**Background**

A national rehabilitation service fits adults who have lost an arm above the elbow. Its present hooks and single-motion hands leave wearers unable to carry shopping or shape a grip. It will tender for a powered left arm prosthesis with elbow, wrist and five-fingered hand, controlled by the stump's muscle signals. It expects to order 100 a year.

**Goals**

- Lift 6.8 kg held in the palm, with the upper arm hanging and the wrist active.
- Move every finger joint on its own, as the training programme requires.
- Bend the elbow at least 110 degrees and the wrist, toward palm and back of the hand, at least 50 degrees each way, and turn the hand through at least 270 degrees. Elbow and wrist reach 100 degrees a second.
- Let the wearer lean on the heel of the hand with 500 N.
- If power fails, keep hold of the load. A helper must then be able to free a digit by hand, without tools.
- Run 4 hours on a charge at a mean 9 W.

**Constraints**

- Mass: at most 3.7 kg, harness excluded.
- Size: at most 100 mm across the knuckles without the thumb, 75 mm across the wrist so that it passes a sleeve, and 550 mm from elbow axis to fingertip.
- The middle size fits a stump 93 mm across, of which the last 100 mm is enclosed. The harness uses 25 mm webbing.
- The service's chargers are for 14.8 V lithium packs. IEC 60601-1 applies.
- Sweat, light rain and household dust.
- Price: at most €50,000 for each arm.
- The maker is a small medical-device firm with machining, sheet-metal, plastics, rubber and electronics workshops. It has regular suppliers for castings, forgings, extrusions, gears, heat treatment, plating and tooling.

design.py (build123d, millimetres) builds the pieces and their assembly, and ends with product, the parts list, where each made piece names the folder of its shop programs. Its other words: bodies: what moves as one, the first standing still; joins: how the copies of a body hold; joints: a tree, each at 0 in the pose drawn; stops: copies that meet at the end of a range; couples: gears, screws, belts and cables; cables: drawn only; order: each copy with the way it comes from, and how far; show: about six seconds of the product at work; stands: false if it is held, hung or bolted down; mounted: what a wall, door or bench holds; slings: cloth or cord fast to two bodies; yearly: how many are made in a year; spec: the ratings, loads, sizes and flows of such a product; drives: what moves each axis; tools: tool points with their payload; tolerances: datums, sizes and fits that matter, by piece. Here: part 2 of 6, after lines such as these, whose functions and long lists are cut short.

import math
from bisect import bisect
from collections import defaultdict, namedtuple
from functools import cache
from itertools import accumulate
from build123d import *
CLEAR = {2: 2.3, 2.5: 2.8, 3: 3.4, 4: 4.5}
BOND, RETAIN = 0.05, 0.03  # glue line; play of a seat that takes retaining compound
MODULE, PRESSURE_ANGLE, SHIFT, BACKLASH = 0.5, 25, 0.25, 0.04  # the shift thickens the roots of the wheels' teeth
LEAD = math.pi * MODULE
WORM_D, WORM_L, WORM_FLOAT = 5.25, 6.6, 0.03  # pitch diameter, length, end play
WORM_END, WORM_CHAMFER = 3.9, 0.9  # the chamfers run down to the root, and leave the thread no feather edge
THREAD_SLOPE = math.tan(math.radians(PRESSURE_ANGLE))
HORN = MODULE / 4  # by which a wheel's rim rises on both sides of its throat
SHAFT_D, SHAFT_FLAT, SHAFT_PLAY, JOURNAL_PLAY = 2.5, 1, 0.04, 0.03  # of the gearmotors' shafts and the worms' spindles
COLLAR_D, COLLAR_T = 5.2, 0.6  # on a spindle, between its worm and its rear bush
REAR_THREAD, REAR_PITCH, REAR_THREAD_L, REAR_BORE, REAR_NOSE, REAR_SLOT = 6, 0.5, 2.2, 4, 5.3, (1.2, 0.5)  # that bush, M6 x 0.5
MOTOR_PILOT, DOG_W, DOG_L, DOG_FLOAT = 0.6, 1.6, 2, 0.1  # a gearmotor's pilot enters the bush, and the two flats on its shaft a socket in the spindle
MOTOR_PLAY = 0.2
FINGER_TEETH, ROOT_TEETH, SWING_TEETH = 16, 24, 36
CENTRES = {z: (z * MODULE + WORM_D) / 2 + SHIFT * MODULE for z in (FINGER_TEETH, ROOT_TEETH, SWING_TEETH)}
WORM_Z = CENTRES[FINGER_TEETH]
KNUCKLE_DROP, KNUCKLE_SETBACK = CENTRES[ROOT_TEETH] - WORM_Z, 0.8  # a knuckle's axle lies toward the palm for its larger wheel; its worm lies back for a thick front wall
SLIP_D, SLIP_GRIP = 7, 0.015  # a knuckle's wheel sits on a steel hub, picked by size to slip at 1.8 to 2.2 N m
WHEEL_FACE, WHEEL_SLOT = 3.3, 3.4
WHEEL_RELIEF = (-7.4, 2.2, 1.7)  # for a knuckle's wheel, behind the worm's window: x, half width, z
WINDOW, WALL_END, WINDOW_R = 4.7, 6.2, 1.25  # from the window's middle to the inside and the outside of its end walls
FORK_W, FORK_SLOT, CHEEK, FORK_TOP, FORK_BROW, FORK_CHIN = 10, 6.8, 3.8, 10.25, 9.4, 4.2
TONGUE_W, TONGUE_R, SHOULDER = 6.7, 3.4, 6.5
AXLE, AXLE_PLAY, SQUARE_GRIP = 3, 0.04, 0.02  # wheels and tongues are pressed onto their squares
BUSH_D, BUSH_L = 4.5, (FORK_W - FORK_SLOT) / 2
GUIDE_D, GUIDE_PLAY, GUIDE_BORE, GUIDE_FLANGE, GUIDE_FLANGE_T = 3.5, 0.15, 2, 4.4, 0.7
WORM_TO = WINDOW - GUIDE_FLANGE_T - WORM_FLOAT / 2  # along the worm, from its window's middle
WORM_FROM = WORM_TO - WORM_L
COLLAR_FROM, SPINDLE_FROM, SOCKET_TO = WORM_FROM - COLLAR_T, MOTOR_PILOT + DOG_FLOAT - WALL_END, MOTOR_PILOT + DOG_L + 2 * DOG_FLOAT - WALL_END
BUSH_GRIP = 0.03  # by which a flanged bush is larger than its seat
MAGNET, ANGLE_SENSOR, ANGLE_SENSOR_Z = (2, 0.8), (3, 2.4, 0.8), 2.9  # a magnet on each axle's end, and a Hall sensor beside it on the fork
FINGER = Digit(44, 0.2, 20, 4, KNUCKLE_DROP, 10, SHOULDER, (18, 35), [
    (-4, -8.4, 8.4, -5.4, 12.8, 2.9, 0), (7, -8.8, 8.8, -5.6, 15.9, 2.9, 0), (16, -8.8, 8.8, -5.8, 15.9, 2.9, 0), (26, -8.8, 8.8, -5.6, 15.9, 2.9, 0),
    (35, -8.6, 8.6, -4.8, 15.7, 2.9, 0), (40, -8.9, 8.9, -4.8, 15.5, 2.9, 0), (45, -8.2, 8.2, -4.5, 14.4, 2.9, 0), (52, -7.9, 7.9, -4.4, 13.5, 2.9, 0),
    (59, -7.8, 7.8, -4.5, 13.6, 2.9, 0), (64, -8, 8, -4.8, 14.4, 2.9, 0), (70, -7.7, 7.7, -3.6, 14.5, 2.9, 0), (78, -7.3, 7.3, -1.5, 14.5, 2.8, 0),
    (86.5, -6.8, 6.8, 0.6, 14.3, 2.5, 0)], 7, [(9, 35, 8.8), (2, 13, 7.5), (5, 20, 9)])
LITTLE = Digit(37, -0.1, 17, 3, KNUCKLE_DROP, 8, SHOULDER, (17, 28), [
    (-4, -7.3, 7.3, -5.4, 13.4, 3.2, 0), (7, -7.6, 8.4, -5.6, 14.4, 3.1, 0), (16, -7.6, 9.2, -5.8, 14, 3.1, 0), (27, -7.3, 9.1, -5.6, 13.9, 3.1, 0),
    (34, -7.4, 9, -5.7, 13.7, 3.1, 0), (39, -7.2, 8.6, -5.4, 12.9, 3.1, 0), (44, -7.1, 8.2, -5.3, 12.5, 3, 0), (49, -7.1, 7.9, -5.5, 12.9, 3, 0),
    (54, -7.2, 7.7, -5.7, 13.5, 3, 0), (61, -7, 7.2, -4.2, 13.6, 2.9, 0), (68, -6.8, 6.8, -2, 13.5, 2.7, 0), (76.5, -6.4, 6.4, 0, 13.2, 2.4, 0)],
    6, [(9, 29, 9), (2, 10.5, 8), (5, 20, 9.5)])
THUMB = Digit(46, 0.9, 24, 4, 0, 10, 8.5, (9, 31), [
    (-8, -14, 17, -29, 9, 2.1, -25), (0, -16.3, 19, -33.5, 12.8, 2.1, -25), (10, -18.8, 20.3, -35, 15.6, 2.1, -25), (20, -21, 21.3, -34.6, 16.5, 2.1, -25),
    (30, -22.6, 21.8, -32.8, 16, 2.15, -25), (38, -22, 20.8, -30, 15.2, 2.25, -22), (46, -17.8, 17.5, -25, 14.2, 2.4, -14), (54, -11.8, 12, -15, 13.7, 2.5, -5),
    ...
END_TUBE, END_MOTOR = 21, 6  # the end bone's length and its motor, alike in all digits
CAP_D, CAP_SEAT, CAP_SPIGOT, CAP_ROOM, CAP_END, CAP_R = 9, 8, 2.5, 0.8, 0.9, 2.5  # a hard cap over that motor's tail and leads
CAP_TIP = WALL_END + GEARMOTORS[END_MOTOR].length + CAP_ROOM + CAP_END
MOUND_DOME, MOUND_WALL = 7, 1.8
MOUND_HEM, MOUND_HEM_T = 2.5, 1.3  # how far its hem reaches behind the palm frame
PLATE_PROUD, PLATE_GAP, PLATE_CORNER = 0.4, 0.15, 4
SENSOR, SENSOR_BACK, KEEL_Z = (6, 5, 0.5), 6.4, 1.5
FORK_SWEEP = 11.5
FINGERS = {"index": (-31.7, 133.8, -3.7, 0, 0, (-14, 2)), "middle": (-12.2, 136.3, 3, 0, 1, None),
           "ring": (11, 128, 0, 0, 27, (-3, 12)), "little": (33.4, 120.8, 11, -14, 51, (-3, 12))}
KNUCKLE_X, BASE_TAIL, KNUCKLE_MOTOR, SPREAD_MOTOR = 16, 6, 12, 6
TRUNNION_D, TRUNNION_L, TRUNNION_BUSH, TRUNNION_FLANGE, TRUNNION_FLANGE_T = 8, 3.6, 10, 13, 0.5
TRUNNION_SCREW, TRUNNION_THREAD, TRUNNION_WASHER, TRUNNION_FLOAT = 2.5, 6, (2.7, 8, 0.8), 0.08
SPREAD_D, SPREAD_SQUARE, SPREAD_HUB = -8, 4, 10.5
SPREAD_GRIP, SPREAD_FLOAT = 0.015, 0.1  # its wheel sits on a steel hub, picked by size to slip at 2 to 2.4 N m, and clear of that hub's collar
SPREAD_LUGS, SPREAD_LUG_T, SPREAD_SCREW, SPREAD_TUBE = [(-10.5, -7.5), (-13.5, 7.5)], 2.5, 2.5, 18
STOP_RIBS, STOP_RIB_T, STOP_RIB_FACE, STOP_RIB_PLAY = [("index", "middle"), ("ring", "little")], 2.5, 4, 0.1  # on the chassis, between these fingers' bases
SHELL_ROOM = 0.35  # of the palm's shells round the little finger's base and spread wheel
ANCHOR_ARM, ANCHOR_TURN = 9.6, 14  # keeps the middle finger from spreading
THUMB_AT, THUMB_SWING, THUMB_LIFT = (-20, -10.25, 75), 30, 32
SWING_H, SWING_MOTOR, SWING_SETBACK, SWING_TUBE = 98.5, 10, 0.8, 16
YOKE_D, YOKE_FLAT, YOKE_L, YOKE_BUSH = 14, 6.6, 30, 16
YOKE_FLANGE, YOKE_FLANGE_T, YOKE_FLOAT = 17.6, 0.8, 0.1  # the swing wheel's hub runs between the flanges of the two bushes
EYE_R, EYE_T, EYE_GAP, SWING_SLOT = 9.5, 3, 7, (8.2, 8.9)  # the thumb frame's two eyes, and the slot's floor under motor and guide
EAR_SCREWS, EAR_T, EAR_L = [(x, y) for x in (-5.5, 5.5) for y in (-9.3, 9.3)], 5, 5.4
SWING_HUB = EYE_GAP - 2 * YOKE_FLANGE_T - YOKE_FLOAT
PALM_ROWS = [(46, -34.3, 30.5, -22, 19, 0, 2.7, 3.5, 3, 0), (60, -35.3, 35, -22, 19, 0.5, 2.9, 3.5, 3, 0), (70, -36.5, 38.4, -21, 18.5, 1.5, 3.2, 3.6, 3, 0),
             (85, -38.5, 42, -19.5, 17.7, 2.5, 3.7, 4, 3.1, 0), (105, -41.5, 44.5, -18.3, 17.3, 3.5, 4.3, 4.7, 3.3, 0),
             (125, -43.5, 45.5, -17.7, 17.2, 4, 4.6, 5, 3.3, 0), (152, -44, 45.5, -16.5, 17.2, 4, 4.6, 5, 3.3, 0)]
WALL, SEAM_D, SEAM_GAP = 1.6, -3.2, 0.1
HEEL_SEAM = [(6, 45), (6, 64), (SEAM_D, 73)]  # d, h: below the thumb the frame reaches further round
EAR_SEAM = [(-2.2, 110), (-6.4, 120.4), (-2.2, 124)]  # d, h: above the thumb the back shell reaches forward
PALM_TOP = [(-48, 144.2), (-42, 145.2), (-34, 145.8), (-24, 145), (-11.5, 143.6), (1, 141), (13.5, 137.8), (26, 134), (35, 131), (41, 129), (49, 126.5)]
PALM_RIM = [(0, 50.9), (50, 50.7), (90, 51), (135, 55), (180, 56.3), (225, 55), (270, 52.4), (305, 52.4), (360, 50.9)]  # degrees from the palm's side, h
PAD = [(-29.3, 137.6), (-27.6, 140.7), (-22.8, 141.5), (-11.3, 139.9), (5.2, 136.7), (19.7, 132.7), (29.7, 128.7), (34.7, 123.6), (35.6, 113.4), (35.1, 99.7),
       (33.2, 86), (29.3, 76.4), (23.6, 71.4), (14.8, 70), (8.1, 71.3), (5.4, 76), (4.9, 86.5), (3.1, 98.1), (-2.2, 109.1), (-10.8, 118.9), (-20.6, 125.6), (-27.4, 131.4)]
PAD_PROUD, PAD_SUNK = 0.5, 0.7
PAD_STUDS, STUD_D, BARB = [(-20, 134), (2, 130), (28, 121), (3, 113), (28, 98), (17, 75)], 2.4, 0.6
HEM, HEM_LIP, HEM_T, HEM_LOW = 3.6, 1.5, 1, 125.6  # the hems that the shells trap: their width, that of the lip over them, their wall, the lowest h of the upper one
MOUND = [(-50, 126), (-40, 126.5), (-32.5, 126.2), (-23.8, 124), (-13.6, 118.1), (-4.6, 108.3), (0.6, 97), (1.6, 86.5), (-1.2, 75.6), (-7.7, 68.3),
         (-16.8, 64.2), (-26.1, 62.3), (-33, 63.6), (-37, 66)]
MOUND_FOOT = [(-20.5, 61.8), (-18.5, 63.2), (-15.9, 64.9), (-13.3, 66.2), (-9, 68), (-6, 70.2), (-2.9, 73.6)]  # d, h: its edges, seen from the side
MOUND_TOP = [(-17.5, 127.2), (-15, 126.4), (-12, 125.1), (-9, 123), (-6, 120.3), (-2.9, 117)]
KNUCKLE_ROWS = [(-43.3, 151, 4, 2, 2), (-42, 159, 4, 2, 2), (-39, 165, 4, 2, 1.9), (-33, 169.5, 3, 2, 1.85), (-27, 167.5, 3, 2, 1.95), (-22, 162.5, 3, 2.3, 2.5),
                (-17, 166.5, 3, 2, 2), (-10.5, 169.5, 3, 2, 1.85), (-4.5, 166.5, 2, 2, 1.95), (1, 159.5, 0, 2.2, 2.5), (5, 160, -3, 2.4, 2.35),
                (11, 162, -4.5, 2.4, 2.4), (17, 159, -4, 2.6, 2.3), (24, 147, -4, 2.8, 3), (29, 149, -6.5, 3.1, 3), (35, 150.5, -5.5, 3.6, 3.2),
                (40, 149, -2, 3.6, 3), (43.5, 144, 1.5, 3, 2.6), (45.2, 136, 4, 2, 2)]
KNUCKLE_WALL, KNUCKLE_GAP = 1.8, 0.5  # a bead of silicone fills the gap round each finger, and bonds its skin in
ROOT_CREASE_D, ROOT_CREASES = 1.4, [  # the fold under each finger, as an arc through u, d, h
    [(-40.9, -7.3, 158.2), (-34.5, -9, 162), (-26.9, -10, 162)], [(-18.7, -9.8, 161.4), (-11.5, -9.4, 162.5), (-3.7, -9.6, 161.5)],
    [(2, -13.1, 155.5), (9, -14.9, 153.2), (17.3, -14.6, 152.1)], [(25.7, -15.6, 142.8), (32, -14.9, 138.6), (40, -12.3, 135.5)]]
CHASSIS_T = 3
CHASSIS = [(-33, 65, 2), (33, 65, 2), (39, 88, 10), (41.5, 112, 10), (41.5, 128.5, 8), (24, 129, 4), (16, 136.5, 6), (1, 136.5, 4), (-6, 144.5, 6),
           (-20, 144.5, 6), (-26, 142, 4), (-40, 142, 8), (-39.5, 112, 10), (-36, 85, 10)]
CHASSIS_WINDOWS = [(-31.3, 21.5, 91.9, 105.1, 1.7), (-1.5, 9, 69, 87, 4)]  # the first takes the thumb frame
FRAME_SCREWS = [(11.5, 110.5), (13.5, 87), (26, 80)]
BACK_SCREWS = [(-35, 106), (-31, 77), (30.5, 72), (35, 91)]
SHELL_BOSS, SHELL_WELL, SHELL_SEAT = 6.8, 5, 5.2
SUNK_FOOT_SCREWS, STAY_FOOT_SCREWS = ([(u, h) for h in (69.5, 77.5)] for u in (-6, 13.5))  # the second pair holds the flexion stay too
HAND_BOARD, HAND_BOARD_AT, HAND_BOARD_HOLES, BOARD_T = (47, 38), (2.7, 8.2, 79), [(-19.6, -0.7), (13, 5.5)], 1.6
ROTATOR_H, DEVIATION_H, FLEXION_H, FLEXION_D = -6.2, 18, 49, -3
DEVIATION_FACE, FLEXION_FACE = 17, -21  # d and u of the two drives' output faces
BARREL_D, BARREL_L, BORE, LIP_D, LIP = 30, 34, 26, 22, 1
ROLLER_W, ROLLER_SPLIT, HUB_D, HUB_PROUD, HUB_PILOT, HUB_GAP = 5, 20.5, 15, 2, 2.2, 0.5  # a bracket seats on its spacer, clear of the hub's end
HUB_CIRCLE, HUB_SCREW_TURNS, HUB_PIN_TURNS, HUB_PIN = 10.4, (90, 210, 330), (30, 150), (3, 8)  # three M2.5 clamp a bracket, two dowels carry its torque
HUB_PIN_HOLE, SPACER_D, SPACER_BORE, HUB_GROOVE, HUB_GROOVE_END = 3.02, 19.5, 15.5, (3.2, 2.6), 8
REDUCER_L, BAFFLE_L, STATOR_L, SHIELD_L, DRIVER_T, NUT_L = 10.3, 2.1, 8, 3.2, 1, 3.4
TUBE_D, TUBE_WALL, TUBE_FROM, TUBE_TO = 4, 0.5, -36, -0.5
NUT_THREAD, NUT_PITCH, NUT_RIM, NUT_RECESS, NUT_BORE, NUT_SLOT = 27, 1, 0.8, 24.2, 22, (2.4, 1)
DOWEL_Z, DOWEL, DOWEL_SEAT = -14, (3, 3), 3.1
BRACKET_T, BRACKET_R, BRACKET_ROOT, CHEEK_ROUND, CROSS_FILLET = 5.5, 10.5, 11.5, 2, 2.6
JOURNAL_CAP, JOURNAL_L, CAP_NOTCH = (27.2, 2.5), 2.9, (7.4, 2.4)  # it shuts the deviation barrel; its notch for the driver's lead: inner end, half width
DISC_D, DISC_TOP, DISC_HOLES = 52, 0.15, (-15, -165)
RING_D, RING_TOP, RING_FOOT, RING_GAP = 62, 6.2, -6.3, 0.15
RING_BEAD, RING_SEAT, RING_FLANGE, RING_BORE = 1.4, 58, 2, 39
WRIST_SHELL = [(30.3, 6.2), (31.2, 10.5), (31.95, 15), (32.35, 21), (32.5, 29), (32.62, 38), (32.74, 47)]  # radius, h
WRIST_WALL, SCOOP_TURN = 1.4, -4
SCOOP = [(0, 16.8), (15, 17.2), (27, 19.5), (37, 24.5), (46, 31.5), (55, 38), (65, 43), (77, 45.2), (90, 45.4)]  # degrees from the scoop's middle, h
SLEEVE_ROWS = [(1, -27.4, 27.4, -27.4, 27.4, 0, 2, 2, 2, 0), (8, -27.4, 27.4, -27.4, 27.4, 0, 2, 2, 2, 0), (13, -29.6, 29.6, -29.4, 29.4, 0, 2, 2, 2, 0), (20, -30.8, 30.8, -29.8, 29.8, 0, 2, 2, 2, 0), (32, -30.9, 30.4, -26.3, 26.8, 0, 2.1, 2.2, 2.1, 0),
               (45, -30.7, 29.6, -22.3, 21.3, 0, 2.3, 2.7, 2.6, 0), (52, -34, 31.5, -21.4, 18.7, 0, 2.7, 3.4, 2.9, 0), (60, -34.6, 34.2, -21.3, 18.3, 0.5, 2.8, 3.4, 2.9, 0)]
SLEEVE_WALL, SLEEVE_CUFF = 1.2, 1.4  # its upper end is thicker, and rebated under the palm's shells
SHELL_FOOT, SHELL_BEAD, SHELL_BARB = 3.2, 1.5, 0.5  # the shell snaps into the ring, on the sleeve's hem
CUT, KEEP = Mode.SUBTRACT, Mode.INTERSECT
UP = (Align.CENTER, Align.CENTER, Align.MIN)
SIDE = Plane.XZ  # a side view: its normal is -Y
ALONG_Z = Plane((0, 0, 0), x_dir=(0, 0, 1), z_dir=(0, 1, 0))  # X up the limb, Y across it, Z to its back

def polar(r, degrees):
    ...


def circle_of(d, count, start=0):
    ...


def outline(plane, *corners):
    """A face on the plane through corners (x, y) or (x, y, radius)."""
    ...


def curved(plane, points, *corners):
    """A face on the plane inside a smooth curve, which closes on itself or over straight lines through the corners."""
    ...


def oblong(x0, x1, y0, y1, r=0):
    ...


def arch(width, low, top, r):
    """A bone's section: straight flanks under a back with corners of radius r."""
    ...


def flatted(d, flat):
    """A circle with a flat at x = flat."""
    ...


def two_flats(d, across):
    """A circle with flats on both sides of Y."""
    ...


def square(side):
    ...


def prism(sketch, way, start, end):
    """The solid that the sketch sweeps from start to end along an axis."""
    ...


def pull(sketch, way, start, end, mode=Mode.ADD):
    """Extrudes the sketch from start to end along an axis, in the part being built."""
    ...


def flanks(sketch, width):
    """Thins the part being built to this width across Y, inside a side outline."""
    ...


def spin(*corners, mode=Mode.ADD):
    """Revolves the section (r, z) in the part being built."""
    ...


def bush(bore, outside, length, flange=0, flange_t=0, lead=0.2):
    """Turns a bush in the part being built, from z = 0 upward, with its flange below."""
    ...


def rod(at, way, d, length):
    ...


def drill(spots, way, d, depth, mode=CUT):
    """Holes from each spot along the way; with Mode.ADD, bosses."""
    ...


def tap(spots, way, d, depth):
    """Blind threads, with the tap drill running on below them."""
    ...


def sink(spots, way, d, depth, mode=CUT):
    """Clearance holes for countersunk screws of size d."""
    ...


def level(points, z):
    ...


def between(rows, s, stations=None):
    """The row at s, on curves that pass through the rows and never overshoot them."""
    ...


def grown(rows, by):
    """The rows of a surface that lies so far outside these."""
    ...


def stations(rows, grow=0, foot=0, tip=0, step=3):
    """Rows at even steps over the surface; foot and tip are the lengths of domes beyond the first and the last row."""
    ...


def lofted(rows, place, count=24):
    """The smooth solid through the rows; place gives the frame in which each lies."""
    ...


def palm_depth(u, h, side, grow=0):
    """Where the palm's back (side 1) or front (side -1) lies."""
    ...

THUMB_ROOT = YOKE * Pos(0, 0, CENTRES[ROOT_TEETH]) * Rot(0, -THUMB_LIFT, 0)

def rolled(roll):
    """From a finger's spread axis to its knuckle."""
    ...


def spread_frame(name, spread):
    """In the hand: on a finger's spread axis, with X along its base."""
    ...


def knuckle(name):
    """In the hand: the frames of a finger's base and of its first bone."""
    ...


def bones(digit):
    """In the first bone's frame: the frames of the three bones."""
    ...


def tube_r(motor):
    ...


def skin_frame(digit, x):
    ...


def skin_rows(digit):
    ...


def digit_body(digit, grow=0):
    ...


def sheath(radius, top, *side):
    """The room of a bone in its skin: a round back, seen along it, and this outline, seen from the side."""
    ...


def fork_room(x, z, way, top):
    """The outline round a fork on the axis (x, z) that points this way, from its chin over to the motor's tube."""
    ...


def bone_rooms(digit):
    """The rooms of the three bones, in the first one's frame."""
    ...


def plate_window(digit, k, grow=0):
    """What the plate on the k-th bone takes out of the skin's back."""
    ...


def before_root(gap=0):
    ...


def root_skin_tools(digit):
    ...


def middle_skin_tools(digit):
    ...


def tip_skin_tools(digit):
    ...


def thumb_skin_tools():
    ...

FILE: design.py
def skin(body, outside, rooms):
    with BuildPart() as piece:
        add(body)
        for cutter in outside + rooms:
            add(cutter, mode=CUT)
        add(piece.solids().sort_by(SortBy.VOLUME)[-1], mode=Mode.REPLACE)
    return piece.part


def back_plate(digit, k):
    """The white plate that is bonded to the back of the k-th bone; like the skins, it is drawn in the first bone's frame."""
    with BuildPart() as plate:
        add(digit_body(digit, PLATE_PROUD))
        add(plate_window(digit, k), mode=KEEP)
        for room in bone_rooms(digit)[max(k - 1, 0):k + 2]:
            add(room, mode=CUT)
        if k == 1:  # the forks of both joints swing under the middle plate
            add([place * rod((0, -FORK_W / 2 - 0.2, 0), (0, 1, 0), 2 * FORK_SWEEP, FORK_W + 0.4) for place in bones(digit)[1:]], mode=CUT)
    return plate.part


def make_finger_root_skin():
    return skin(*root_skin_tools(FINGER))


def make_finger_middle_skin():
    return skin(*middle_skin_tools(FINGER))


def make_finger_tip():
    return skin(*tip_skin_tools(FINGER))


def make_little_root_skin():
    return skin(*root_skin_tools(LITTLE))


def make_little_middle_skin():
    return skin(*middle_skin_tools(LITTLE))


def make_little_tip():
    return skin(*tip_skin_tools(LITTLE))


def make_thumb_skin():
    return skin(*thumb_skin_tools())


def make_thumb_tip():
    return skin(*tip_skin_tools(THUMB))


def make_finger_plate_1():
    return back_plate(FINGER, 0)


def make_finger_plate_2():
    return back_plate(FINGER, 1)


def make_finger_plate_3():
    return back_plate(FINGER, 2)


def make_little_plate_1():
    return back_plate(LITTLE, 0)


def make_little_plate_2():
    return back_plate(LITTLE, 1)


def make_little_plate_3():
    return back_plate(LITTLE, 2)


def make_thumb_plate_1():
    return back_plate(THUMB, 0)


def make_thumb_plate_2():
    return back_plate(THUMB, 1)


def make_thumb_plate_3():
    return back_plate(THUMB, 2)


# ---------------------------------------------------------------- the palm's shells and skins, in the hand's frame

@cache
def palm_body(grow=0):
    return lofted(stations(PALM_ROWS, grow, step=7), lambda h: ALONG_Z.location, 32)


def above_palm(lift=0):
    return prism(curved(SIDE, [(u, h + lift) for u, h in PALM_TOP], (PALM_TOP[-1][0], 200), (PALM_TOP[0][0], 200)), Axis.Y, -40, 40)


def above_hem(lift=0):
    return above_palm(lift - HEM) & Pos(0, 0, HEM_LOW + lift) * Box(120, 100, 100, align=UP)


def pad_prism(start, end, grow=0):
    u0, h0 = 14, 112
    return prism(curved(SIDE, [(u + grow * (u - u0) / 25, h + grow * (h - h0) / 30) for u, h in PAD]), Axis.Y, start, end)


def beside_the_mound(margin):
    """The palm frame round the mound's window, drawn through the hand."""
    u0, h0 = -24, 95
    window = [(u - margin * (u - u0) / math.hypot(u - u0, h - h0), h - margin * (h - h0) / math.hypot(u - u0, h - h0)) for u, h in MOUND[2:]]
    return prism(curved(SIDE, window, (-37 - margin, 40), (30, 40), (30, 170), (window[0][0], 170)), Axis.Y, -60, 20)


def flank_of_frame(edge, to, lift=0):
    """The palm frame under or over the mound, from this edge to the height h = to."""
    return prism(curved(Plane.YZ, [(d, h + lift) for d, h in edge], (edge[-1][0], to), (edge[0][0], to)), Axis.X, -51, lift - 27)


def round_the_mound():
    """All that the thumb's skin keeps out of: the frame, the back shell and the palm's works."""
    works = outline(SIDE, (-38.2, 112), (-34, 100), (-31, 80), (-28, 66), (-28, 60), (10, 60), (10, 135), (-38.2, 135))
    return [beside_the_mound(0.1), flank_of_frame(MOUND_FOOT, 55, 0.1), Pos(-60, SEAM_D - 0.1, 40) * Solid.make_box(90, 40, 130), prism(works, Axis.Y, -13.4, 0)]


def mound_hem():
    """It is buttoned behind the edge of the frame's window and bonded there; on the flank, the skirt is bonded to the edges of the shells."""
    with BuildPart() as hem:
        add(beside_the_mound(MOUND_WALL + MOUND_HEM))
        add(beside_the_mound(-MOUND_HEM), mode=CUT)
        pull(outline(SIDE, *oblong(-26, 10, 55, 132)), Axis.Y, -30, -10, KEEP)
        add(palm_body(-WALL - BOND), mode=KEEP)
        add(palm_body(-WALL - MOUND_HEM_T), mode=CUT)
    return hem.part


def mound_room():
    """The hollow of the mound, in which the thumb's root moves; a skirt stays along the frame and the back shell."""
    with BuildPart() as room:
        add(THUMB_ROOT * lofted(stations(skin_rows(THUMB)[:8], -MOUND_WALL, MOUND_DOME, 4 + MOUND_WALL, 4), lambda x: skin_frame(THUMB, x)))
        add(beside_the_mound(1.5), mode=CUT)
        add(flank_of_frame(MOUND_FOOT, 55, 1.5), mode=CUT)
        pull(outline(SIDE, (-33, 60), (-36.6, 85), (-41, 120), (-41, 140), (-60, 140), (-60, 60)), Axis.Y, SEAM_D - 1.4, 20, CUT)
    return THUMB_ROOT.inverse() * room.part


def over_rim(rim, turn=0):
    """All above a wavy line round the wrist; rim gives its height by degrees from the palm's side."""
    spots = [(a - 90 + turn, rim(a)) for a in range(0, 360, 10)]
    edges = [Edge.make_spline([Vector(*polar(r, a), h) for a, h in spots], periodic=True, parameters=list(range(len(spots) + 1))) for r in (8, 60)]
    return Solid.extrude(Face.make_surface_from_curves(*edges), (0, 0, 110))


def over_palm_rim(lift=0):
    return over_rim(lambda a: between(PALM_RIM, a)[1] + lift)


def shell_bosses(spots, side):
    """Bosses from a shell down to the chassis, and the wells of their screws."""
    face = 0 if side > 0 else -CHASSIS_T
    with BuildPart() as bosses:
        drill([(u, face, h) for u, h in spots], (0, side, 0), SHELL_BOSS, 25, Mode.ADD)
        add(palm_body(-WALL * 0.7), mode=KEEP)
    wells = [rod((u, face + side * SHELL_SEAT, h), (0, side, 0), SHELL_WELL, 25) for u, h in spots]
    return bosses.part, wells + [rod((u, face, h), (0, side, 0), CLEAR[2.5], SHELL_SEAT) for u, h in spots]


def before_seam(gap=0):
    with BuildPart() as front:
        pull(outline(Plane.YZ, *oblong(-40, SEAM_D + gap, 40, 151)), Axis.X, -60, 60)
        pull(outline(Plane.YZ, (SEAM_D - 1, HEEL_SEAM[0][1]), *[(d + gap, h + gap) for d, h in HEEL_SEAM], (SEAM_D - 1, HEEL_SEAM[-1][1])), Axis.X, -60, 0)
        pull(outline(Plane.YZ, *[(d + gap, h) for d, h in EAR_SEAM]), Axis.X, -60, 0, CUT)
    return front.part


@cache
def palm_wall():
    """The wall of both shells, with a lip along its upper and its lower edge."""
    with BuildPart() as room:
        add(palm_body(-WALL))
        add(over_palm_rim(HEM_LIP), mode=KEEP)
        add(above_palm(-HEM_LIP), mode=CUT)
    with BuildPart() as wall:
        add(palm_body())
        add(over_palm_rim(), mode=KEEP)
        add(above_palm(), mode=CUT)
        add(palm_body(-WALL - BARB), mode=CUT)
        add(room.part, mode=CUT)
    return wall.part


def make_palm_frame():
    bosses, wells = shell_bosses(FRAME_SCREWS, -1)
    rim, half = (ROOT_TEETH + 2) * MODULE / 2 + HORN + SHELL_ROOM, WHEEL_FACE / 2 + SHELL_ROOM
    with BuildPart() as relief:  # for the little finger's spread wheel
        spin((0, -half), (rim, -half, SHELL_ROOM), (rim, half, SHELL_ROOM), (0, half))
    with BuildPart() as recess:
        add(pad_prism(-30, -5, 0.1))
        add(palm_body(-PAD_SUNK), mode=CUT)
    with BuildPart() as window:
        pull(curved(SIDE, MOUND, (-50, 70)), Axis.Y, -40, SEAM_D + SEAM_GAP)
        add([flank_of_frame(MOUND_FOOT, 55), flank_of_frame(MOUND_TOP, 135)], mode=CUT)
    with BuildPart() as frame:
        add(palm_wall())
        add(before_seam(), mode=KEEP)
        add(window.part, mode=CUT)
        add(recess.part, mode=CUT)
        add(spread_mesh("little") * ON_AXLE * relief.part, mode=CUT)
        drill([(u, -10, h) for u, h in PAD_STUDS], (0, -1, 0), STUD_D + 0.1, 15)
        add(bosses)
        add(wells, mode=CUT)
    return frame.part


def make_back_shell():
    bosses, wells = shell_bosses(BACK_SCREWS, 1)
    (*_, roll, _, span), r = FINGERS["little"], tube_r(KNUCKLE_MOTOR) + SHELL_ROOM
    relief = prism(arch(2 * r, 0, WORM_Z + r, r - 1), Axis.X, -KNUCKLE_X, 0)  # in the lip, for the little finger's base
    with BuildPart() as shell:
        add(palm_wall())
        add(before_seam(SEAM_GAP), mode=CUT)
        add(spread_frame("little", span[1]) * rolled(roll) * relief, mode=CUT)
        add(bosses)
        add(wells, mode=CUT)
    return shell.part


def palm_pad_tools():
    with BuildPart() as rest:
        Box(200, 100, 400)
        add(pad_prism(-30, -5), mode=CUT)
    with BuildPart() as stud:  # it is pulled through the frame
        spin((0, -2), (STUD_D / 2, -2), (STUD_D / 2, 0), (STUD_D / 2 + BARB, 0), (STUD_D / 2 + BARB, 0.3), (STUD_D / 2 - 0.3, 1.3), (0, 1.3))
    with BuildPart() as core:
        add(palm_body(BOND - PAD_SUNK))
        for u, h in PAD_STUDS:
            add(Pos(u, max(palm_depth(u + a, h + b, -1, -WALL) for a, b in circle_of(STUD_D + 2 * BARB, 4)) + BOND, h) * Rot(-90, 0, 0) * stud.part, mode=CUT)
    return palm_body(PAD_PROUD), [rest.part], [core.part]


def make_palm_pad():
    return skin(*palm_pad_tools())


def knuckle_body(grow=0):
    rows = []
    for u, crest, d, back, front in KNUCKLE_ROWS:
        edge = between(PALM_TOP, u)[1]
        d0, d1 = (palm_depth(u, edge, side, -0.2) for side in (-1, 1))
        rows.append((u, -crest, crest - 2 * edge + 4, d0, d1, d - (d0 + d1) / 2, back, front, front, 0))
    if grow:
        rows = grown(rows[1:-1], grow)
        rows[0], rows[-1] = (rows[0][0] + 0.6, *rows[0][1:]), (rows[-1][0] - 0.2, *rows[-1][1:])
    return lofted(stations(rows, step=3.2), lambda u: Plane(x_dir=(1, 0, 0), origin=(0, 0, 0), z_dir=(0, 1, 0)).location)


def knuckle_skin_tools():
    with BuildPart() as bead:
        add(palm_body(-WALL - BOND))
        add(above_palm(-HEM_LIP - BOND), mode=CUT)
    with BuildPart() as hem:
        add(palm_body(-WALL - BARB - BOND))
        add(above_palm(1.2), mode=CUT)
        add(bead.part)
        add(above_hem(), mode=KEEP)
    with BuildPart() as body:
        add(knuckle_body())
        add(above_palm(BOND), mode=KEEP)
        add(hem.part)
        for arc in (Edge.make_three_point_arc(*points) for points in ROOT_CREASES):
            sweep(Face(Wire.make_circle(ROOT_CREASE_D / 2, Plane(arc @ 0, z_dir=arc % 0))), arc, mode=CUT)
    with BuildPart() as hollow:
        add(knuckle_body(-KNUCKLE_WALL))
        add(above_palm(1.2), mode=KEEP)
    with BuildPart() as mouth:
        add(palm_body(-WALL - BARB - HEM_T))
        add(above_palm(1.3), mode=CUT)
    sockets, rooms = [], [hollow.part, mouth.part]
    for name in FINGERS:
        digit, (base, first) = LITTLE if name == "little" else FINGER, knuckle(name)
        with BuildPart() as socket:
            add(lofted(stations(skin_rows(digit)[:4], KNUCKLE_GAP, step=5), lambda x: Location(), 16))
            add(before_root(0.3), mode=CUT)
        sockets.append(first * socket.part)
        rooms.append(base * sheath(tube_r(KNUCKLE_MOTOR) + 0.3, WORM_Z + 7.3, (-20, -CHEEK), *fork_room(0, 0, 1, WORM_Z + 7), (-20, WORM_Z + 7.3)) & base * Box(100, 30, 40).moved(Pos(-54.5, 0, 0)))
    return body.part, sockets, rooms


def make_knuckle_skin():
    return skin(*knuckle_skin_tools())


# ---------------------------------------------------------------- the wrist's shell and sleeve, in the hand's frame

def wrist_shell_body():
    seat, crest = RING_SEAT / 2 - 0.1, SHELL_FOOT + SHELL_BEAD - 0.1
    with BuildPart() as body:
        revolve(curved(Plane.XZ, WRIST_SHELL, (0, WRIST_SHELL[-1][1]), (0, SHELL_FOOT), (seat, SHELL_FOOT), (seat + SHELL_BARB, crest - 0.3), (seat + SHELL_BARB, crest), (seat, crest), (seat, RING_TOP)), Axis.Z)
    return body.part


def wrist_shell_room():
    r, top = RING_SEAT / 2 - 0.1 - WRIST_WALL, WRIST_SHELL[-1][1] + 1
    inner = [(radius - WRIST_WALL, h) for radius, h in WRIST_SHELL[1:]]
    with BuildPart() as room:
        revolve(curved(Plane.XZ, inner, (inner[-1][0], top), (0, top), (0, SHELL_FOOT), (r, SHELL_FOOT), (r + 0.1, RING_TOP + 1.5)), Axis.Z)
    return room.part


def over_scoop():
    return over_rim(lambda a: between(SCOOP, abs((a + 90) % 180 - 90))[1], SCOOP_TURN)

def make_wrist_shell():
    with BuildPart() as shell:
        add(wrist_shell_body())
        add(wrist_shell_room(), mode=CUT)
        add(over_scoop(), mode=CUT)
    return shell.part


def wrist_sleeve_tools():
    inside = grown(SLEEVE_ROWS, -SLEEVE_WALL)[:-2] + grown(SLEEVE_ROWS, -SLEEVE_WALL - SLEEVE_CUFF)[-2:]
    outer, inner = (lofted(stations(rows, step=4), lambda h: ALONG_Z.location, 32) for rows in (SLEEVE_ROWS, inside))
    ends = [Pos(0, 0, h) * Box(100, 100, 10) for h in (RING_GAP + RING_FLANGE - 5, SLEEVE_ROWS[-1][0] + 4.5)]
    with BuildPart() as body:
        add(outer)
        drill([(0, 0, SHELL_FOOT)], (0, 0, -1), RING_SEAT - 0.4, 2, Mode.ADD)
    with BuildPart() as bead:
        add(palm_body(-WALL - BOND))
        add(over_palm_rim(HEM_LIP + BOND), mode=KEEP)
    with BuildPart() as rebate:
        add(over_palm_rim(-BOND))
        add(palm_body(-WALL - BARB - BOND), mode=CUT)
        add(bead.part, mode=CUT)
    return body.part, [*ends, rebate.part], [inner]


def make_wrist_sleeve():
    return skin(*wrist_sleeve_tools())


# ---------------------------------------------------------------- worms, wheels and axles

def thread_half(r):
    """Half the width of the worm's thread at this radius."""
    return LEAD / 4 - (r - WORM_D / 2) * THREAD_SLOPE


def make_worm():
    """Case-hardened; it runs on its bronze wheel in grease with molybdenum disulphide."""
    tip, root, half = WORM_D / 2 + MODULE, WORM_D / 2 - 1.25 * MODULE, lambda r: LEAD / 2 - thread_half(r)
    with BuildPart() as turn:
        sweep(outline(Plane.XZ, (root, -half(root)), (tip + 0.1, -half(tip + 0.1)), (tip + 0.1, half(tip + 0.1)), (root, half(root))), Edge.make_helix(LEAD, LEAD, root), is_frenet=True)
    with BuildPart() as worm:
        spin((0, WORM_FROM), (WORM_END / 2, WORM_FROM), (tip, WORM_FROM + WORM_CHAMFER), (tip, WORM_TO - WORM_CHAMFER), (WORM_END / 2, WORM_TO), (0, WORM_TO))
        for k in range(-3, 4):
            add(turn.part.moved(Pos(0, 0, k * LEAD)), mode=CUT)
        pull(flatted(SHAFT_D + SHAFT_PLAY, SHAFT_FLAT + SHAFT_PLAY / 2), Axis.Z, -WORM_L, WORM_L, CUT)
    return worm.part


def make_worm_spindle():
    """It carries the worm in two bushes, and leads its thrust into the rear one. The gearmotor's shaft floats in its socket, and gives torque only."""
    rear, front, flat_end, end = (REAR_BORE - JOURNAL_PLAY) / 2, (GUIDE_BORE - JOURNAL_PLAY) / 2, WORM_TO - 0.1, WALL_END - 0.1
    with BuildPart() as spindle:
        spin((0, SPINDLE_FROM), (rear - 0.1, SPINDLE_FROM), (rear, SPINDLE_FROM + 0.1), (rear, COLLAR_FROM), (COLLAR_D / 2, COLLAR_FROM), (COLLAR_D / 2, WORM_FROM), (SHAFT_D / 2, WORM_FROM),
             (SHAFT_D / 2, flat_end - 0.2), (front, flat_end), (front, end - 0.2), (front - 0.2, end), (0, end))
        pull(outline(SIDE, *oblong(SHAFT_FLAT, SHAFT_D, WORM_FROM, flat_end)), Axis.Y, -SHAFT_D, SHAFT_D, CUT)
        pull(two_flats(SHAFT_D + DOG_FLOAT, DOG_W + SHAFT_PLAY), Axis.Z, SPINDLE_FROM, SOCKET_TO, CUT)
        with BuildSketch(Plane.XY.offset(SOCKET_TO)):  # for the broach's chips
            SlotOverall(SHAFT_D, DOG_W, 90)
        extrude(amount=COLLAR_FROM - SOCKET_TO, mode=CUT)
    return spindle.part


def make_worm_bush():
    """The spindle's rear bearing. It is screwed home with retaining compound, and turned back by the worm's end play."""
    r, nose, end, (width, depth) = REAR_THREAD / 2, REAR_NOSE / 2, COLLAR_FROM - WORM_FLOAT / 2, REAR_SLOT
    with BuildPart() as ring:
        spin((REAR_BORE / 2, -WALL_END), (r, -WALL_END), (r, REAR_THREAD_L - WALL_END), (nose, REAR_THREAD_L + r - nose - WALL_END), (nose, end), (REAR_BORE / 2, end))
        pull(outline(Plane.XY, *oblong(-width / 2, width / 2, -r - 1, r + 1)), Axis.Z, -WALL_END, depth - WALL_END, CUT)  # for a screwdriver
    return ring.part


def tooth_gap(teeth, z):
    """The gap that the worm's thread rolls out on +X, in the section of its wheel at this z. Heights h count from the worm's axis toward the wheel's."""
    centres, pitch, rise = CENTRES[teeth], teeth * MODULE / 2, LEAD / math.tau
    floor, mouth = math.sqrt((WORM_D / 2 + 1.25 * MODULE) ** 2 - z ** 2), centres - pitch - MODULE - HORN
    across = lambda side, h: side * (thread_half(math.hypot(h, z)) + BACKLASH / 2) + rise * math.atan2(z, h)
    lean = lambda side, h: (side * THREAD_SLOPE * h + rise * z / math.hypot(h, z)) / math.hypot(h, z)

    def touch(side, h):
        """The thread touches the flank where its normal passes the pitch point."""
        y = (h + pitch - centres) / lean(side, h)
        return Vector(centres - h, y).rotate(Axis.Z, math.degrees((across(side, h) - y) / pitch))

    left, right = ([(centres - floor, across(side, floor)), *(touch(side, floor + (mouth - floor) * k / 4) for k in range(1, 5))] for side in (-1, 1))
    with BuildSketch(Plane.XY.offset(z)) as sketch:
        with BuildLine():
            Spline(*left)
            Spline(*right)
            Line(left[0], right[0])
            Polyline(left[-1], 1.1 * left[-1], 1.1 * right[-1], right[-1])
        make_face()
    return sketch.sketch


@cache
def wheel_rim(teeth):
    """A throated rim: its teeth wrap round the worm, and touch it along lines across the whole face. One of them lies on +X."""
    throat, half = (teeth + 2) * MODULE / 2, WHEEL_FACE / 2
    with BuildPart() as gap:
        loft([tooth_gap(teeth, (half + 0.1) * k / 3) for k in range(-3, 4)])
    with BuildPart() as rim:
        Cylinder(throat + HORN, WHEEL_FACE)
        Torus(CENTRES[teeth], CENTRES[teeth] - throat, mode=CUT)
        add([gap.part.moved(Rot(0, 0, (k + 0.5) * 360 / teeth)) for k in range(teeth)], mode=CUT)
    return rim.part


def make_finger_wheel():
    with BuildPart() as wheel:
        add(wheel_rim(FINGER_TEETH))
        extrude(square(AXLE - SQUARE_GRIP), WHEEL_FACE, both=True, mode=CUT)
    return wheel.part


def make_knuckle_wheel():
    """At the root of each finger and of the thumb, and under each finger that spreads."""
    with BuildPart() as wheel:
        add(wheel_rim(ROOT_TEETH))
        Hole(SLIP_D / 2)
    return wheel.part


def make_slip_hub():
    """It turns in its wheel under a knock, and when a digit is prised open without power: by some 20 N at the tip."""
    with BuildPart() as hub:
        bush(0, SLIP_D + SLIP_GRIP, WHEEL_FACE)
        extrude(square(AXLE - SQUARE_GRIP), WHEEL_FACE, mode=CUT)
    return hub.part


def make_spread_hub():
    """Under a knock from the side it turns in its wheel, until the finger's base meets a rib of the chassis. Its collar runs on the trunnion's bush."""
    seat, low, collar, top = (SLIP_D + SPREAD_GRIP) / 2, -WHEEL_FACE / 2, WHEEL_FACE / 2 + SPREAD_FLOAT, -SPREAD_D - TRUNNION_L
    with BuildPart() as hub:
        spin((0, low), (seat - 0.2, low), (seat, low + 0.2), (seat, collar), (SPREAD_HUB / 2, collar), (SPREAD_HUB / 2, top), (0, top))
        extrude(square(SPREAD_SQUARE - SQUARE_GRIP), 10, both=True, mode=CUT)
    return hub.part


def make_swing_wheel():
    with BuildPart() as wheel:
        add(wheel_rim(SWING_TEETH))
        Cylinder(YOKE_BUSH / 2, SWING_HUB)
        extrude(flatted(YOKE_D + 0.02, YOKE_FLAT + 0.02), 10, both=True, mode=CUT)
    return wheel.part


def make_axle():
    r, end, shoulder, corner = (AXLE - AXLE_PLAY) / 2, FORK_W / 2, TONGUE_W / 2, AXLE / math.sqrt(2) + 0.1
    upper = [(corner, shoulder - 0.5), (corner - 0.5, shoulder), (r, shoulder), (r, end - 0.3), (r - 0.3, end), (0, end)]  # the chamfer leads the square in
    with BuildPart() as axle:
        extrude(square(AXLE), end, both=True)
        spin(*[(x, -z) for x, z in upper[::-1]], *upper, mode=KEEP)
    return axle.part


def make_axle_bush():
    with BuildPart() as ring:
        bush(AXLE, BUSH_D - RETAIN, BUSH_L)
        chamfer(ring.faces().sort_by(Axis.Z)[-1].inner_wires()[0].edges(), 0.2)  # it leads the axle in, and clears the root of its journal
    return ring.part


def make_worm_guide():
    """The spindle's front end runs in it and centres it while its retaining compound sets; the worm bears on its flange."""
    with BuildPart() as guide:
        bush(GUIDE_BORE, GUIDE_D - GUIDE_PLAY, WALL_END - WINDOW, GUIDE_FLANGE, GUIDE_FLANGE_T)
    return guide.part


def make_trunnion_bush():
    with BuildPart() as ring:
        bush(TRUNNION_D, TRUNNION_BUSH + BUSH_GRIP, CHASSIS_T, TRUNNION_FLANGE, TRUNNION_FLANGE_T, 0.3)
    return ring.part


def make_yoke_bush():
    """Its flange lies inside the eye, and takes the thumb's thrust."""
    with BuildPart() as ring:
        bush(YOKE_D, YOKE_BUSH + BUSH_GRIP, EYE_T, YOKE_FLANGE, YOKE_FLANGE_T, 0.3)
    return ring.part


# ---------------------------------------------------------------- bones: X along the digit, Z toward its back, the joint at its root on Y

def fork_side(x, z, way, bottom, top, drop=0):
    """The side outline of a fork on the axis (x, z - drop), from under its motor round to above it."""
    corners = [(-WALL_END, bottom - z, 2), (-2.5, -CHEEK - drop, 3.5), (2.5, -CHEEK - drop, 3.5), (WALL_END, 1.5, 2), (WALL_END, FORK_BROW, 0.5), (3, FORK_TOP, 2), (-3, FORK_TOP, 2), (-6, top - z, 0)]
    return [(x + way * a, z + b, r) for a, b, r in corners]


def worm_seats(x, z, way, motor, depth):
    """Motor bore, thread for the rear bush and guide seat, for a worm whose window's middle is at (x, z) and whose motor points this way."""
    drill([(x - way * WALL_END, 0, z)], (-way, 0, 0), motor + MOTOR_PLAY, depth)
    drill([(x, 0, z)], (-way, 0, 0), REAR_THREAD, WALL_END)
    drill([(x, 0, z)], (way, 0, 0), GUIDE_D, WALL_END + 5)


def worm_window(x, width=FORK_SLOT):
    return outline(Plane.XY, *oblong(x - WINDOW, x + WINDOW, -width / 2, width / 2, WINDOW_R))


def hollow_fork(x, z, way, motor, depth, drop=0, setback=0):
    pull(worm_window(x - way * setback), Axis.Z, z - 10, z + 20, CUT)
    pull(outline(SIDE, *oblong(x, x + way * 8, z - 10, z + FORK_CHIN)), Axis.Y, -FORK_SLOT / 2, FORK_SLOT / 2, CUT)
    drill([(x, -10, z - drop)], (0, 1, 0), BUSH_D, 20)
    worm_seats(x - way * setback, z + WORM_Z, way, motor, depth)


def slot_tongue(x, z, way, teeth):
    """The slot for the wheel and the square for the axle."""
    reach, half = (teeth + 2) * MODULE / 2 + WHEEL_SLOT / 2 + 0.1, (AXLE - SQUARE_GRIP) / 2
    pull(outline(Plane.XY, *oblong(x - way * 8, x + way * reach, -WHEEL_SLOT / 2, WHEEL_SLOT / 2, WHEEL_SLOT / 2 - 0.05)), Axis.Z, -8, TONGUE_R + 0.1, CUT)
    pull(outline(SIDE, *oblong(x - half, x + half, z - half, z + half)), Axis.Y, -10, 10, CUT)


def first_bone(digit):
    r, s, end, drop = tube_r(digit.motor), digit.shoulder, digit.first, digit.drop
    bottom, top = digit.rise + WORM_Z - r, digit.rise + WORM_Z + r
    side = [(0, -TONGUE_R - drop), (s + 2.5, -TONGUE_R, 4), (s + 13, bottom, 6), *fork_side(end, digit.rise, 1, bottom, top), (s, top), (s, TONGUE_R), (0, TONGUE_R - drop)]
    with BuildPart() as bone:
        pull(outline(SIDE, *side), Axis.Y, -r, r)
        drill([(0, -r, -drop)], (0, 1, 0), 2 * TONGUE_R, 2 * r, Mode.ADD)
        pull(arch(2 * r, -8, top, r), Axis.X, -5, end + 10, KEEP)
        flanks(outline(SIDE, (-5, -8), (end + 10, -8), (end + 10, 20), (end - WINDOW, 20), (end - WINDOW, bottom), (-5, bottom)), FORK_W)
        flanks(outline(SIDE, *oblong(-5, s, -8, 6)), TONGUE_W)
        slot_tongue(0, -drop, 1, ROOT_TEETH)
        hollow_fork(end, digit.rise, 1, digit.motor, end)
        pull(outline(SIDE, *oblong(s - 3, s + 2.5, top - r - 1.3, top - r + 1.3, WINDOW_R)), Axis.Y, -10, 0, CUT)  # for the motor's leads
    return bone.part


def second_bone(digit):
    s, end = SHOULDER, digit.second
    with BuildPart() as bone:
        with BuildSketch(SIDE):
            SlotCenterPoint((end / 2, 0), (end, 0), 2 * TONGUE_R)
        extrude(amount=TONGUE_W / 2, both=True)
        pull(outline(SIDE, *oblong(s, end - s, -TONGUE_R, WORM_Z)), Axis.Y, -FORK_W / 2, FORK_W / 2)
        pull(outline(SIDE, *oblong(s, end - s, 0, FORK_TOP)), Axis.Y, -TONGUE_W / 2, TONGUE_W / 2)
        slot_tongue(0, 0, 1, FINGER_TEETH)
        slot_tongue(end, 0, -1, FINGER_TEETH)
    return bone.part


def make_finger_bone_3():
    """The end bone of all five digits."""
    r = tube_r(END_MOTOR)
    with BuildPart() as bone:
        pull(outline(SIDE, (END_TUBE, KEEL_Z), *fork_side(0, 0, -1, KEEL_Z, WORM_Z + r), (END_TUBE, WORM_Z + r)), Axis.Y, -r, r)
        pull(arch(2 * r, -5, WORM_Z + r, r), Axis.X, -10, END_TUBE, KEEP)
        hollow_fork(0, 0, -1, END_MOTOR, END_TUBE)
        drill([(END_TUBE, 0, WORM_Z)], (-1, 0, 0), CAP_SEAT, CAP_SPIGOT + 0.2)
    return bone.part


def make_tip_cap():
    """It leads a poke past the motor into the bone. Z runs along the bone, and X toward the pad."""
    foot, bore, spigot = END_TUBE - CAP_SPIGOT, (END_MOTOR + MOTOR_PLAY) / 2, CAP_SEAT / 2 - BOND
    with BuildPart() as cap:
        spin((bore, foot), (spigot - 0.2, foot), (spigot, foot + 0.2), (spigot, END_TUBE), (CAP_D / 2, END_TUBE), (CAP_D / 2, CAP_TIP, CAP_R), (0, CAP_TIP), (0, CAP_TIP - CAP_END), (bore, CAP_TIP - CAP_END, CAP_ROOM))
        pull(outline(Plane.XY, *oblong(0, CAP_D, -0.7, 0.7)), Axis.Z, foot, CAP_TIP - CAP_END, CUT)  # for the motor's leads
    return cap.part


def finger_base(roll):
    """It carries the knuckle's motor, and turns on a trunnion in the chassis."""
    r, tail, seat = tube_r(KNUCKLE_MOTOR), -KNUCKLE_X - BASE_TAIL, TRUNNION_FLOAT
    bottom, foot, (relief, half, roof) = -1.8 if roll else seat, rolled(roll).inverse(), WHEEL_RELIEF
    with BuildPart() as trunnion:
        drill([(0, 0, 0.5)], (0, 0, -1), TRUNNION_D - 0.04, TRUNNION_L + 0.5, Mode.ADD)
        pull(square(SPREAD_SQUARE), Axis.Z, SPREAD_D - WHEEL_FACE / 2 + 0.1, 0)
        tap([(0, 0, SPREAD_D - WHEEL_FACE / 2 + 0.1)], (0, 0, 1), TRUNNION_SCREW, TRUNNION_THREAD)
    with BuildPart() as base:
        pull(outline(SIDE, (tail, bottom), *fork_side(0, 0, 1, bottom, WORM_Z + r, KNUCKLE_DROP), (tail, WORM_Z + r)), Axis.Y, -r, r)
        pull(arch(2 * r, -8, WORM_Z + r, r - 1), Axis.X, tail, 10, KEEP)
        flanks(outline(SIDE, *oblong(-WINDOW, 10, -8, 20)), FORK_W)
        if roll:
            add(foot * Pos(-10, -10, seat - 5) * Solid.make_box(19, 20, 5), mode=CUT)
        add(foot * trunnion.part)
        hollow_fork(0, 0, 1, KNUCKLE_MOTOR, -tail, KNUCKLE_DROP, KNUCKLE_SETBACK)
        pull(outline(Plane.XY, *oblong(relief, 0, -half, half, WINDOW_R)), Axis.Z, -8, roof, CUT)
    return base.part


def make_finger_base():
    return finger_base(0)


def make_little_base():
    return finger_base(FINGERS["little"][3])


def make_finger_bone_1():
    return first_bone(FINGER)


def make_finger_bone_2():
    return second_bone(FINGER)


def make_little_bone_1():
    return first_bone(LITTLE)


def make_little_bone_2():
    return second_bone(LITTLE)


def make_thumb_bone_1():
    return first_bone(THUMB)


def make_thumb_bone_2():
    return second_bone(THUMB)


def make_thumb_yoke():
    """It swings about X, holds the motor of the thumb's root, and carries the root's axle above the worm."""
    z, brow = CENTRES[ROOT_TEETH], 3.9
    with BuildPart() as yoke:
        pull(outline(SIDE, (WINDOW, -3.5), (WINDOW, z + CHEEK, 4), (-2.5, z + CHEEK, 3), (-WALL_END, z - 1.5, 2), (-WALL_END, -3.5, 1)), Axis.Y, -FORK_W / 2, FORK_W / 2)
        drill([(WINDOW, 0, 0)], (1, 0, 0), YOKE_D - 0.04, YOKE_L - WINDOW, Mode.ADD)
        pull(outline(SIDE, *oblong(YOKE_L - EYE_T - EYE_GAP, YOKE_L, -10, -YOKE_FLAT)), Axis.Y, -10, 10, CUT)
        pull(worm_window(0), Axis.Z, -10, 20, CUT)
        pull(outline(Plane.XY, *oblong(-10, WALL_END + 1.2, -FORK_SLOT / 2, FORK_SLOT / 2, WINDOW_R)), Axis.Z, brow, 20, CUT)
        drill([(0, -10, z)], (0, 1, 0), BUSH_D, 20)
        worm_seats(0, 0, -1, KNUCKLE_MOTOR, YOKE_L)
    return yoke.part


def make_thumb_frame():
    """Two eyes for the yoke, on Y, under the worm that swings it."""
    z, seat, half = CENTRES[SWING_TEETH], -THUMB_AT[1], EYE_GAP / 2 + EYE_T
    r = tube_r(SWING_MOTOR)
    side = [(EYE_R, 0), (EYE_R, seat + EAR_T), (-3, seat + EAR_T, 2), (-5.5, z + r), (-SWING_TUBE, z + r), (-SWING_TUBE, z - r), (-EYE_R, z - r, 2), (-EYE_R, 0)]
    with BuildPart() as frame:
        pull(outline(SIDE, *side), Axis.Y, -half, half)
        drill([(0, -half, 0)], (0, 1, 0), 2 * EYE_R, 2 * half, Mode.ADD)
        pull(outline(Plane.XY, *oblong(-EYE_R, EYE_R, -half - EAR_L, half + EAR_L, 3)), Axis.Z, seat, seat + EAR_T)
        for start, top in ((-SWING_TUBE, SWING_SLOT[0]), (-SWING_SETBACK, SWING_SLOT[1])):
            pull(outline(SIDE, *oblong(start, EYE_R, -EYE_R, top)), Axis.Y, -EYE_GAP / 2, EYE_GAP / 2, CUT)
        pull(worm_window(-SWING_SETBACK, EYE_GAP), Axis.Z, 0, 20, CUT)
        drill([(0, -half, 0)], (0, 1, 0), YOKE_BUSH, 2 * half)
        worm_seats(-SWING_SETBACK, z, 1, SWING_MOTOR, SWING_TUBE)
        drill(level(EAR_SCREWS, seat), (0, 0, 1), CLEAR[2.5], EAR_T)
    return frame.part


def make_spread_housing():
    """Its worm lies on X, its seat on the chassis at +Y, and the wheel at -Z."""
    r, lug = tube_r(SPREAD_MOTOR), 2.7
    with BuildPart() as housing:
        pull(outline(SIDE, *oblong(-SPREAD_TUBE, WALL_END, -r, r, 1)), Axis.Y, -r, r)
        for x, z in SPREAD_LUGS:
            s = math.copysign(1, z)
            foot = [(x - lug - 2, s * (r - 1)), (x - lug - 2, s * r), (x - lug, s * r, 1.7), (x - lug, z + s * lug, 2.6), (x + lug, z + s * lug, 2.6), (x + lug, s * r, 1.7), (x + lug + 2, s * r), (x + lug + 2, s * (r - 1))]
            pull(outline(SIDE, *foot), Axis.Y, r - SPREAD_LUG_T, r)
        pull(outline(SIDE, *oblong(-SPREAD_TUBE, WALL_END, -20, 20)), Axis.Y, -r, r, KEEP)
        drill([(0, -r, -CENTRES[ROOT_TEETH])], (0, 1, 0), TRUNNION_FLANGE + 1, 2 * r)
        pull(outline(SIDE, *oblong(-WINDOW, WINDOW, -8, FORK_SLOT / 2, WINDOW_R)), Axis.Y, -r, FORK_SLOT / 2 + 0.1, CUT)
        pull(outline(SIDE, *oblong(WINDOW - WINDOW_R, 10, -8, 8)), Axis.Y, -r, 1 - r, CUT)
        worm_seats(0, 0, 1, SPREAD_MOTOR, SPREAD_TUBE)
        drill([(x, 0, z) for x, z in SPREAD_LUGS], (0, 1, 0), CLEAR[SPREAD_SCREW], r)
    return housing.part


def make_finger_anchor():
    """It takes the place of a spread wheel under the middle finger."""
    top, seat = -SPREAD_D - TRUNNION_L, -SPREAD_D - CHASSIS_T
    with BuildPart() as anchor:
        drill([(0, 0, -WHEEL_FACE / 2)], (0, 0, 1), SPREAD_HUB - 2, top + WHEEL_FACE / 2, Mode.ADD)
        pull(outline(Plane.XY, (0, -SPREAD_HUB / 2), (ANCHOR_ARM + 2.7, -2.2, 2), (ANCHOR_ARM + 2.7, 2.2, 2), (0, SPREAD_HUB / 2)), Axis.Z, seat - SPREAD_LUG_T, seat)
        drill([(0, 0, seat - SPREAD_LUG_T)], (0, 0, 1), SPREAD_HUB, SPREAD_LUG_T, Mode.ADD)
        drill([(0, 0, top)], (0, 0, 1), TRUNNION_FLANGE + 0.6, 1)
        extrude(square(SPREAD_SQUARE - SQUARE_GRIP).moved(Rot(0, 0, -ANCHOR_TURN)), 10, both=True, mode=CUT)
        drill([(ANCHOR_ARM, 0, 0)], (0, 0, 1), CLEAR[2], seat)
    return anchor.part


def spread_mesh(name):
    """In the hand: the frame of a finger's spread wheel, with X along its worm and Z toward it."""
    return Pos(FINGERS[name][0], SPREAD_D, FINGERS[name][1]) * Rot(0, 180 if name == "index" else -90, 0)


ON_AXLE = Rot(-90, 0, 0)  # turns a wheel's or a bush's Z onto a joint's Y
SWING_MESH = Plane((*THUMB_AT[:2], SWING_H), x_dir=(-1, 0, 0), z_dir=(0, 1, 0)).location
ANCHOR = Pos(FINGERS["middle"][0], SPREAD_D, FINGERS["middle"][1]) * Rot(0, 180 + FINGERS["middle"][2] + ANCHOR_TURN, 0) * ON_AXLE
SWING_SENSOR = Pos(THUMB_AT[0] + EYE_R - ANGLE_SENSOR[1] / 2, THUMB_AT[1], SWING_H + EYE_GAP / 2 + EYE_T) * Rot(0, 0, 90)
SPREADING = [name for name, finger in FINGERS.items() if finger[5]]


def chassis_threads():
    """Its tapped holes (u, h) by size."""
    spot = lambda place: (round(place.position.X, 3), round(place.position.Z, 3))
    lugs = [spot(spread_mesh(name) * Pos(x, 0, z + CENTRES[ROOT_TEETH])) for name in SPREADING for x, z in SPREAD_LUGS]
    return {2: [spot(ANCHOR * Pos(ANCHOR_ARM, 0, 0))], 2.5: [*lugs, *FRAME_SCREWS, *BACK_SCREWS, *(spot(SWING_MESH * Pos(x, y, 0)) for x, y in EAR_SCREWS)]}


RIB_SCREWS, RIB_THREAD = {d: spots[0] for d, spots in chassis_threads().items()}, 3.3  # the first thread of each size ends blind, in a rib


def stop_faces(name, side):
    """The corners (u, h) of a rib on this side of a finger's base: its tail meets the rib just beyond one end of the spread, and its front beyond the other."""
    _, _, spread, roll, _, span = FINGERS[name]
    (cos, sin), ends = polar(1, abs(roll)), (span or (spread, spread))[::side]
    flank, inner = side * ((tube_r(KNUCKLE_MOTOR) + WORM_Z * sin) / cos + STOP_RIB_PLAY), BASE_TAIL - STOP_RIB_FACE
    corners = [(ends[0], -BASE_TAIL), *[(ends[0], -inner), (ends[1], inner)] * bool(span), (ends[1], BASE_TAIL)]
    return [(at.X, at.Z) for at in ((spread_frame(name, turn) * Pos(x, flank, 0)).position for turn, x in corners)][::side]


def make_palm_chassis():
    with BuildPart() as chassis:
        pull(outline(SIDE, *CHASSIS), Axis.Y, -CHASSIS_T, 0)
        for first, second in STOP_RIBS:
            pull(outline(SIDE, *stop_faces(first, 1), *stop_faces(second, -1)), Axis.Y, 0, STOP_RIB_T)
        for window in CHASSIS_WINDOWS:
            pull(outline(SIDE, *oblong(*window)), Axis.Y, -CHASSIS_T, 0, CUT)
        drill([(u, 0, h) for u, h, *_ in FINGERS.values()], (0, -1, 0), TRUNNION_BUSH, CHASSIS_T)
        for d, spots in chassis_threads().items():
            drill([(u, 0, h) for u, h in spots], (0, -1, 0), d, CHASSIS_T)
        for d, (u, h) in RIB_SCREWS.items():
            tap([(u, -CHASSIS_T, h)], (0, 1, 0), d, RIB_THREAD)
        sink([(u, -CHASSIS_T, h) for u, h in SUNK_FOOT_SCREWS], (0, 1, 0), 3, CHASSIS_T)
        drill([(u, 0, h) for u, h in STAY_FOOT_SCREWS], (0, -1, 0), CLEAR[3], CHASSIS_T)
    return chassis.part


def make_hand_controller():
    with BuildPart() as board:
        with BuildSketch():
            RectangleRounded(*HAND_BOARD, 2)
            with Locations(*HAND_BOARD_HOLES):
                Circle(1.1, mode=CUT)
        extrude(amount=BOARD_T)
    return board.part


# ---------------------------------------------------------------- the wrist: three like drives, each drawn with its output face on z = 0 and its nut at -z

ROTATOR = Pos(0, 0, ROTATOR_H)
DEVIATOR = Plane((0, DEVIATION_FACE, DEVIATION_H), x_dir=(1, 0, 0), z_dir=(0, 1, 0)).location
FLEXOR = Plane((FLEXION_FACE, FLEXION_D, FLEXION_H), x_dir=(0, 1, 0), z_dir=(-1, 0, 0)).location
HAND_BOARD_PLACE = Plane(HAND_BOARD_AT, x_dir=(1, 0, 0), z_dir=(0, 1, 0)).location
NUT_THREAD_L = NUT_L + 0.8

HUB_SCREWS, HUB_PINS = ([polar(HUB_CIRCLE / 2, a) for a in turns] for turns in (HUB_SCREW_TURNS, HUB_PIN_TURNS))
BARREL_END = DEVIATION_FACE - BARREL_L - JOURNAL_CAP[1]
STAY_FACE = BARREL_END - 0.1 - TRUNNION_FLANGE_T
CHEEK_TOP, DISC_FACE = HUB_GAP + BRACKET_T, DISC_TOP - ROTATOR_H  # the brackets' outer faces, over a drive's


@cache
def drive_bore():
    """The room of a drive: the lip that its bearing stops on, the bore, the nut's thread, and two holes for the dowels that key the reducer."""
    with BuildPart() as room:
        spin((0, 1), (LIP_D / 2, 1), (LIP_D / 2, -LIP), (BORE / 2, -LIP), (BORE / 2, NUT_THREAD_L - BARREL_L), (NUT_THREAD / 2, NUT_THREAD_L - BARREL_L), (NUT_THREAD / 2, -BARREL_L - 1), (0, -BARREL_L - 1))
        drill([(-20, 0, DOWEL_Z)], (1, 0, 0), DOWEL[0], 40, Mode.ADD)
    return room.part


def hub_seat(top, cable=True):
    """What a bracket lacks where it sits on a drive's hub: a loose pilot, holes for screws and for the dowels that locate it, and the cable's way with its groove."""
    width, depth = HUB_GROOVE
    with BuildPart() as seat:
        drill([(0, 0, 0)], (0, 0, 1), HUB_D + 0.2, HUB_PILOT, Mode.ADD)
        sink(level(HUB_SCREWS, top), (0, 0, -1), 2.5, top - HUB_PROUD, Mode.ADD)
        drill(level(HUB_PINS, HUB_PROUD), (0, 0, 1), HUB_PIN_HOLE, top - HUB_PROUD, Mode.ADD)
        if cable:
            drill([(0, 0, HUB_PROUD)], (0, 0, 1), TUBE_D, top - HUB_PROUD, Mode.ADD)
            with BuildSketch(Plane.XY.offset(top)):
                SlotCenterPoint((0, -HUB_GROOVE_END / 2), (0, 0), width)
            extrude(amount=-depth)
    return seat.part


def make_hub_spacer():
    """The bracket clamps the output bearing's inner ring through it."""
    with BuildPart() as spacer:
        bush(SPACER_BORE, SPACER_D, LIP + HUB_GAP)
    return spacer.part
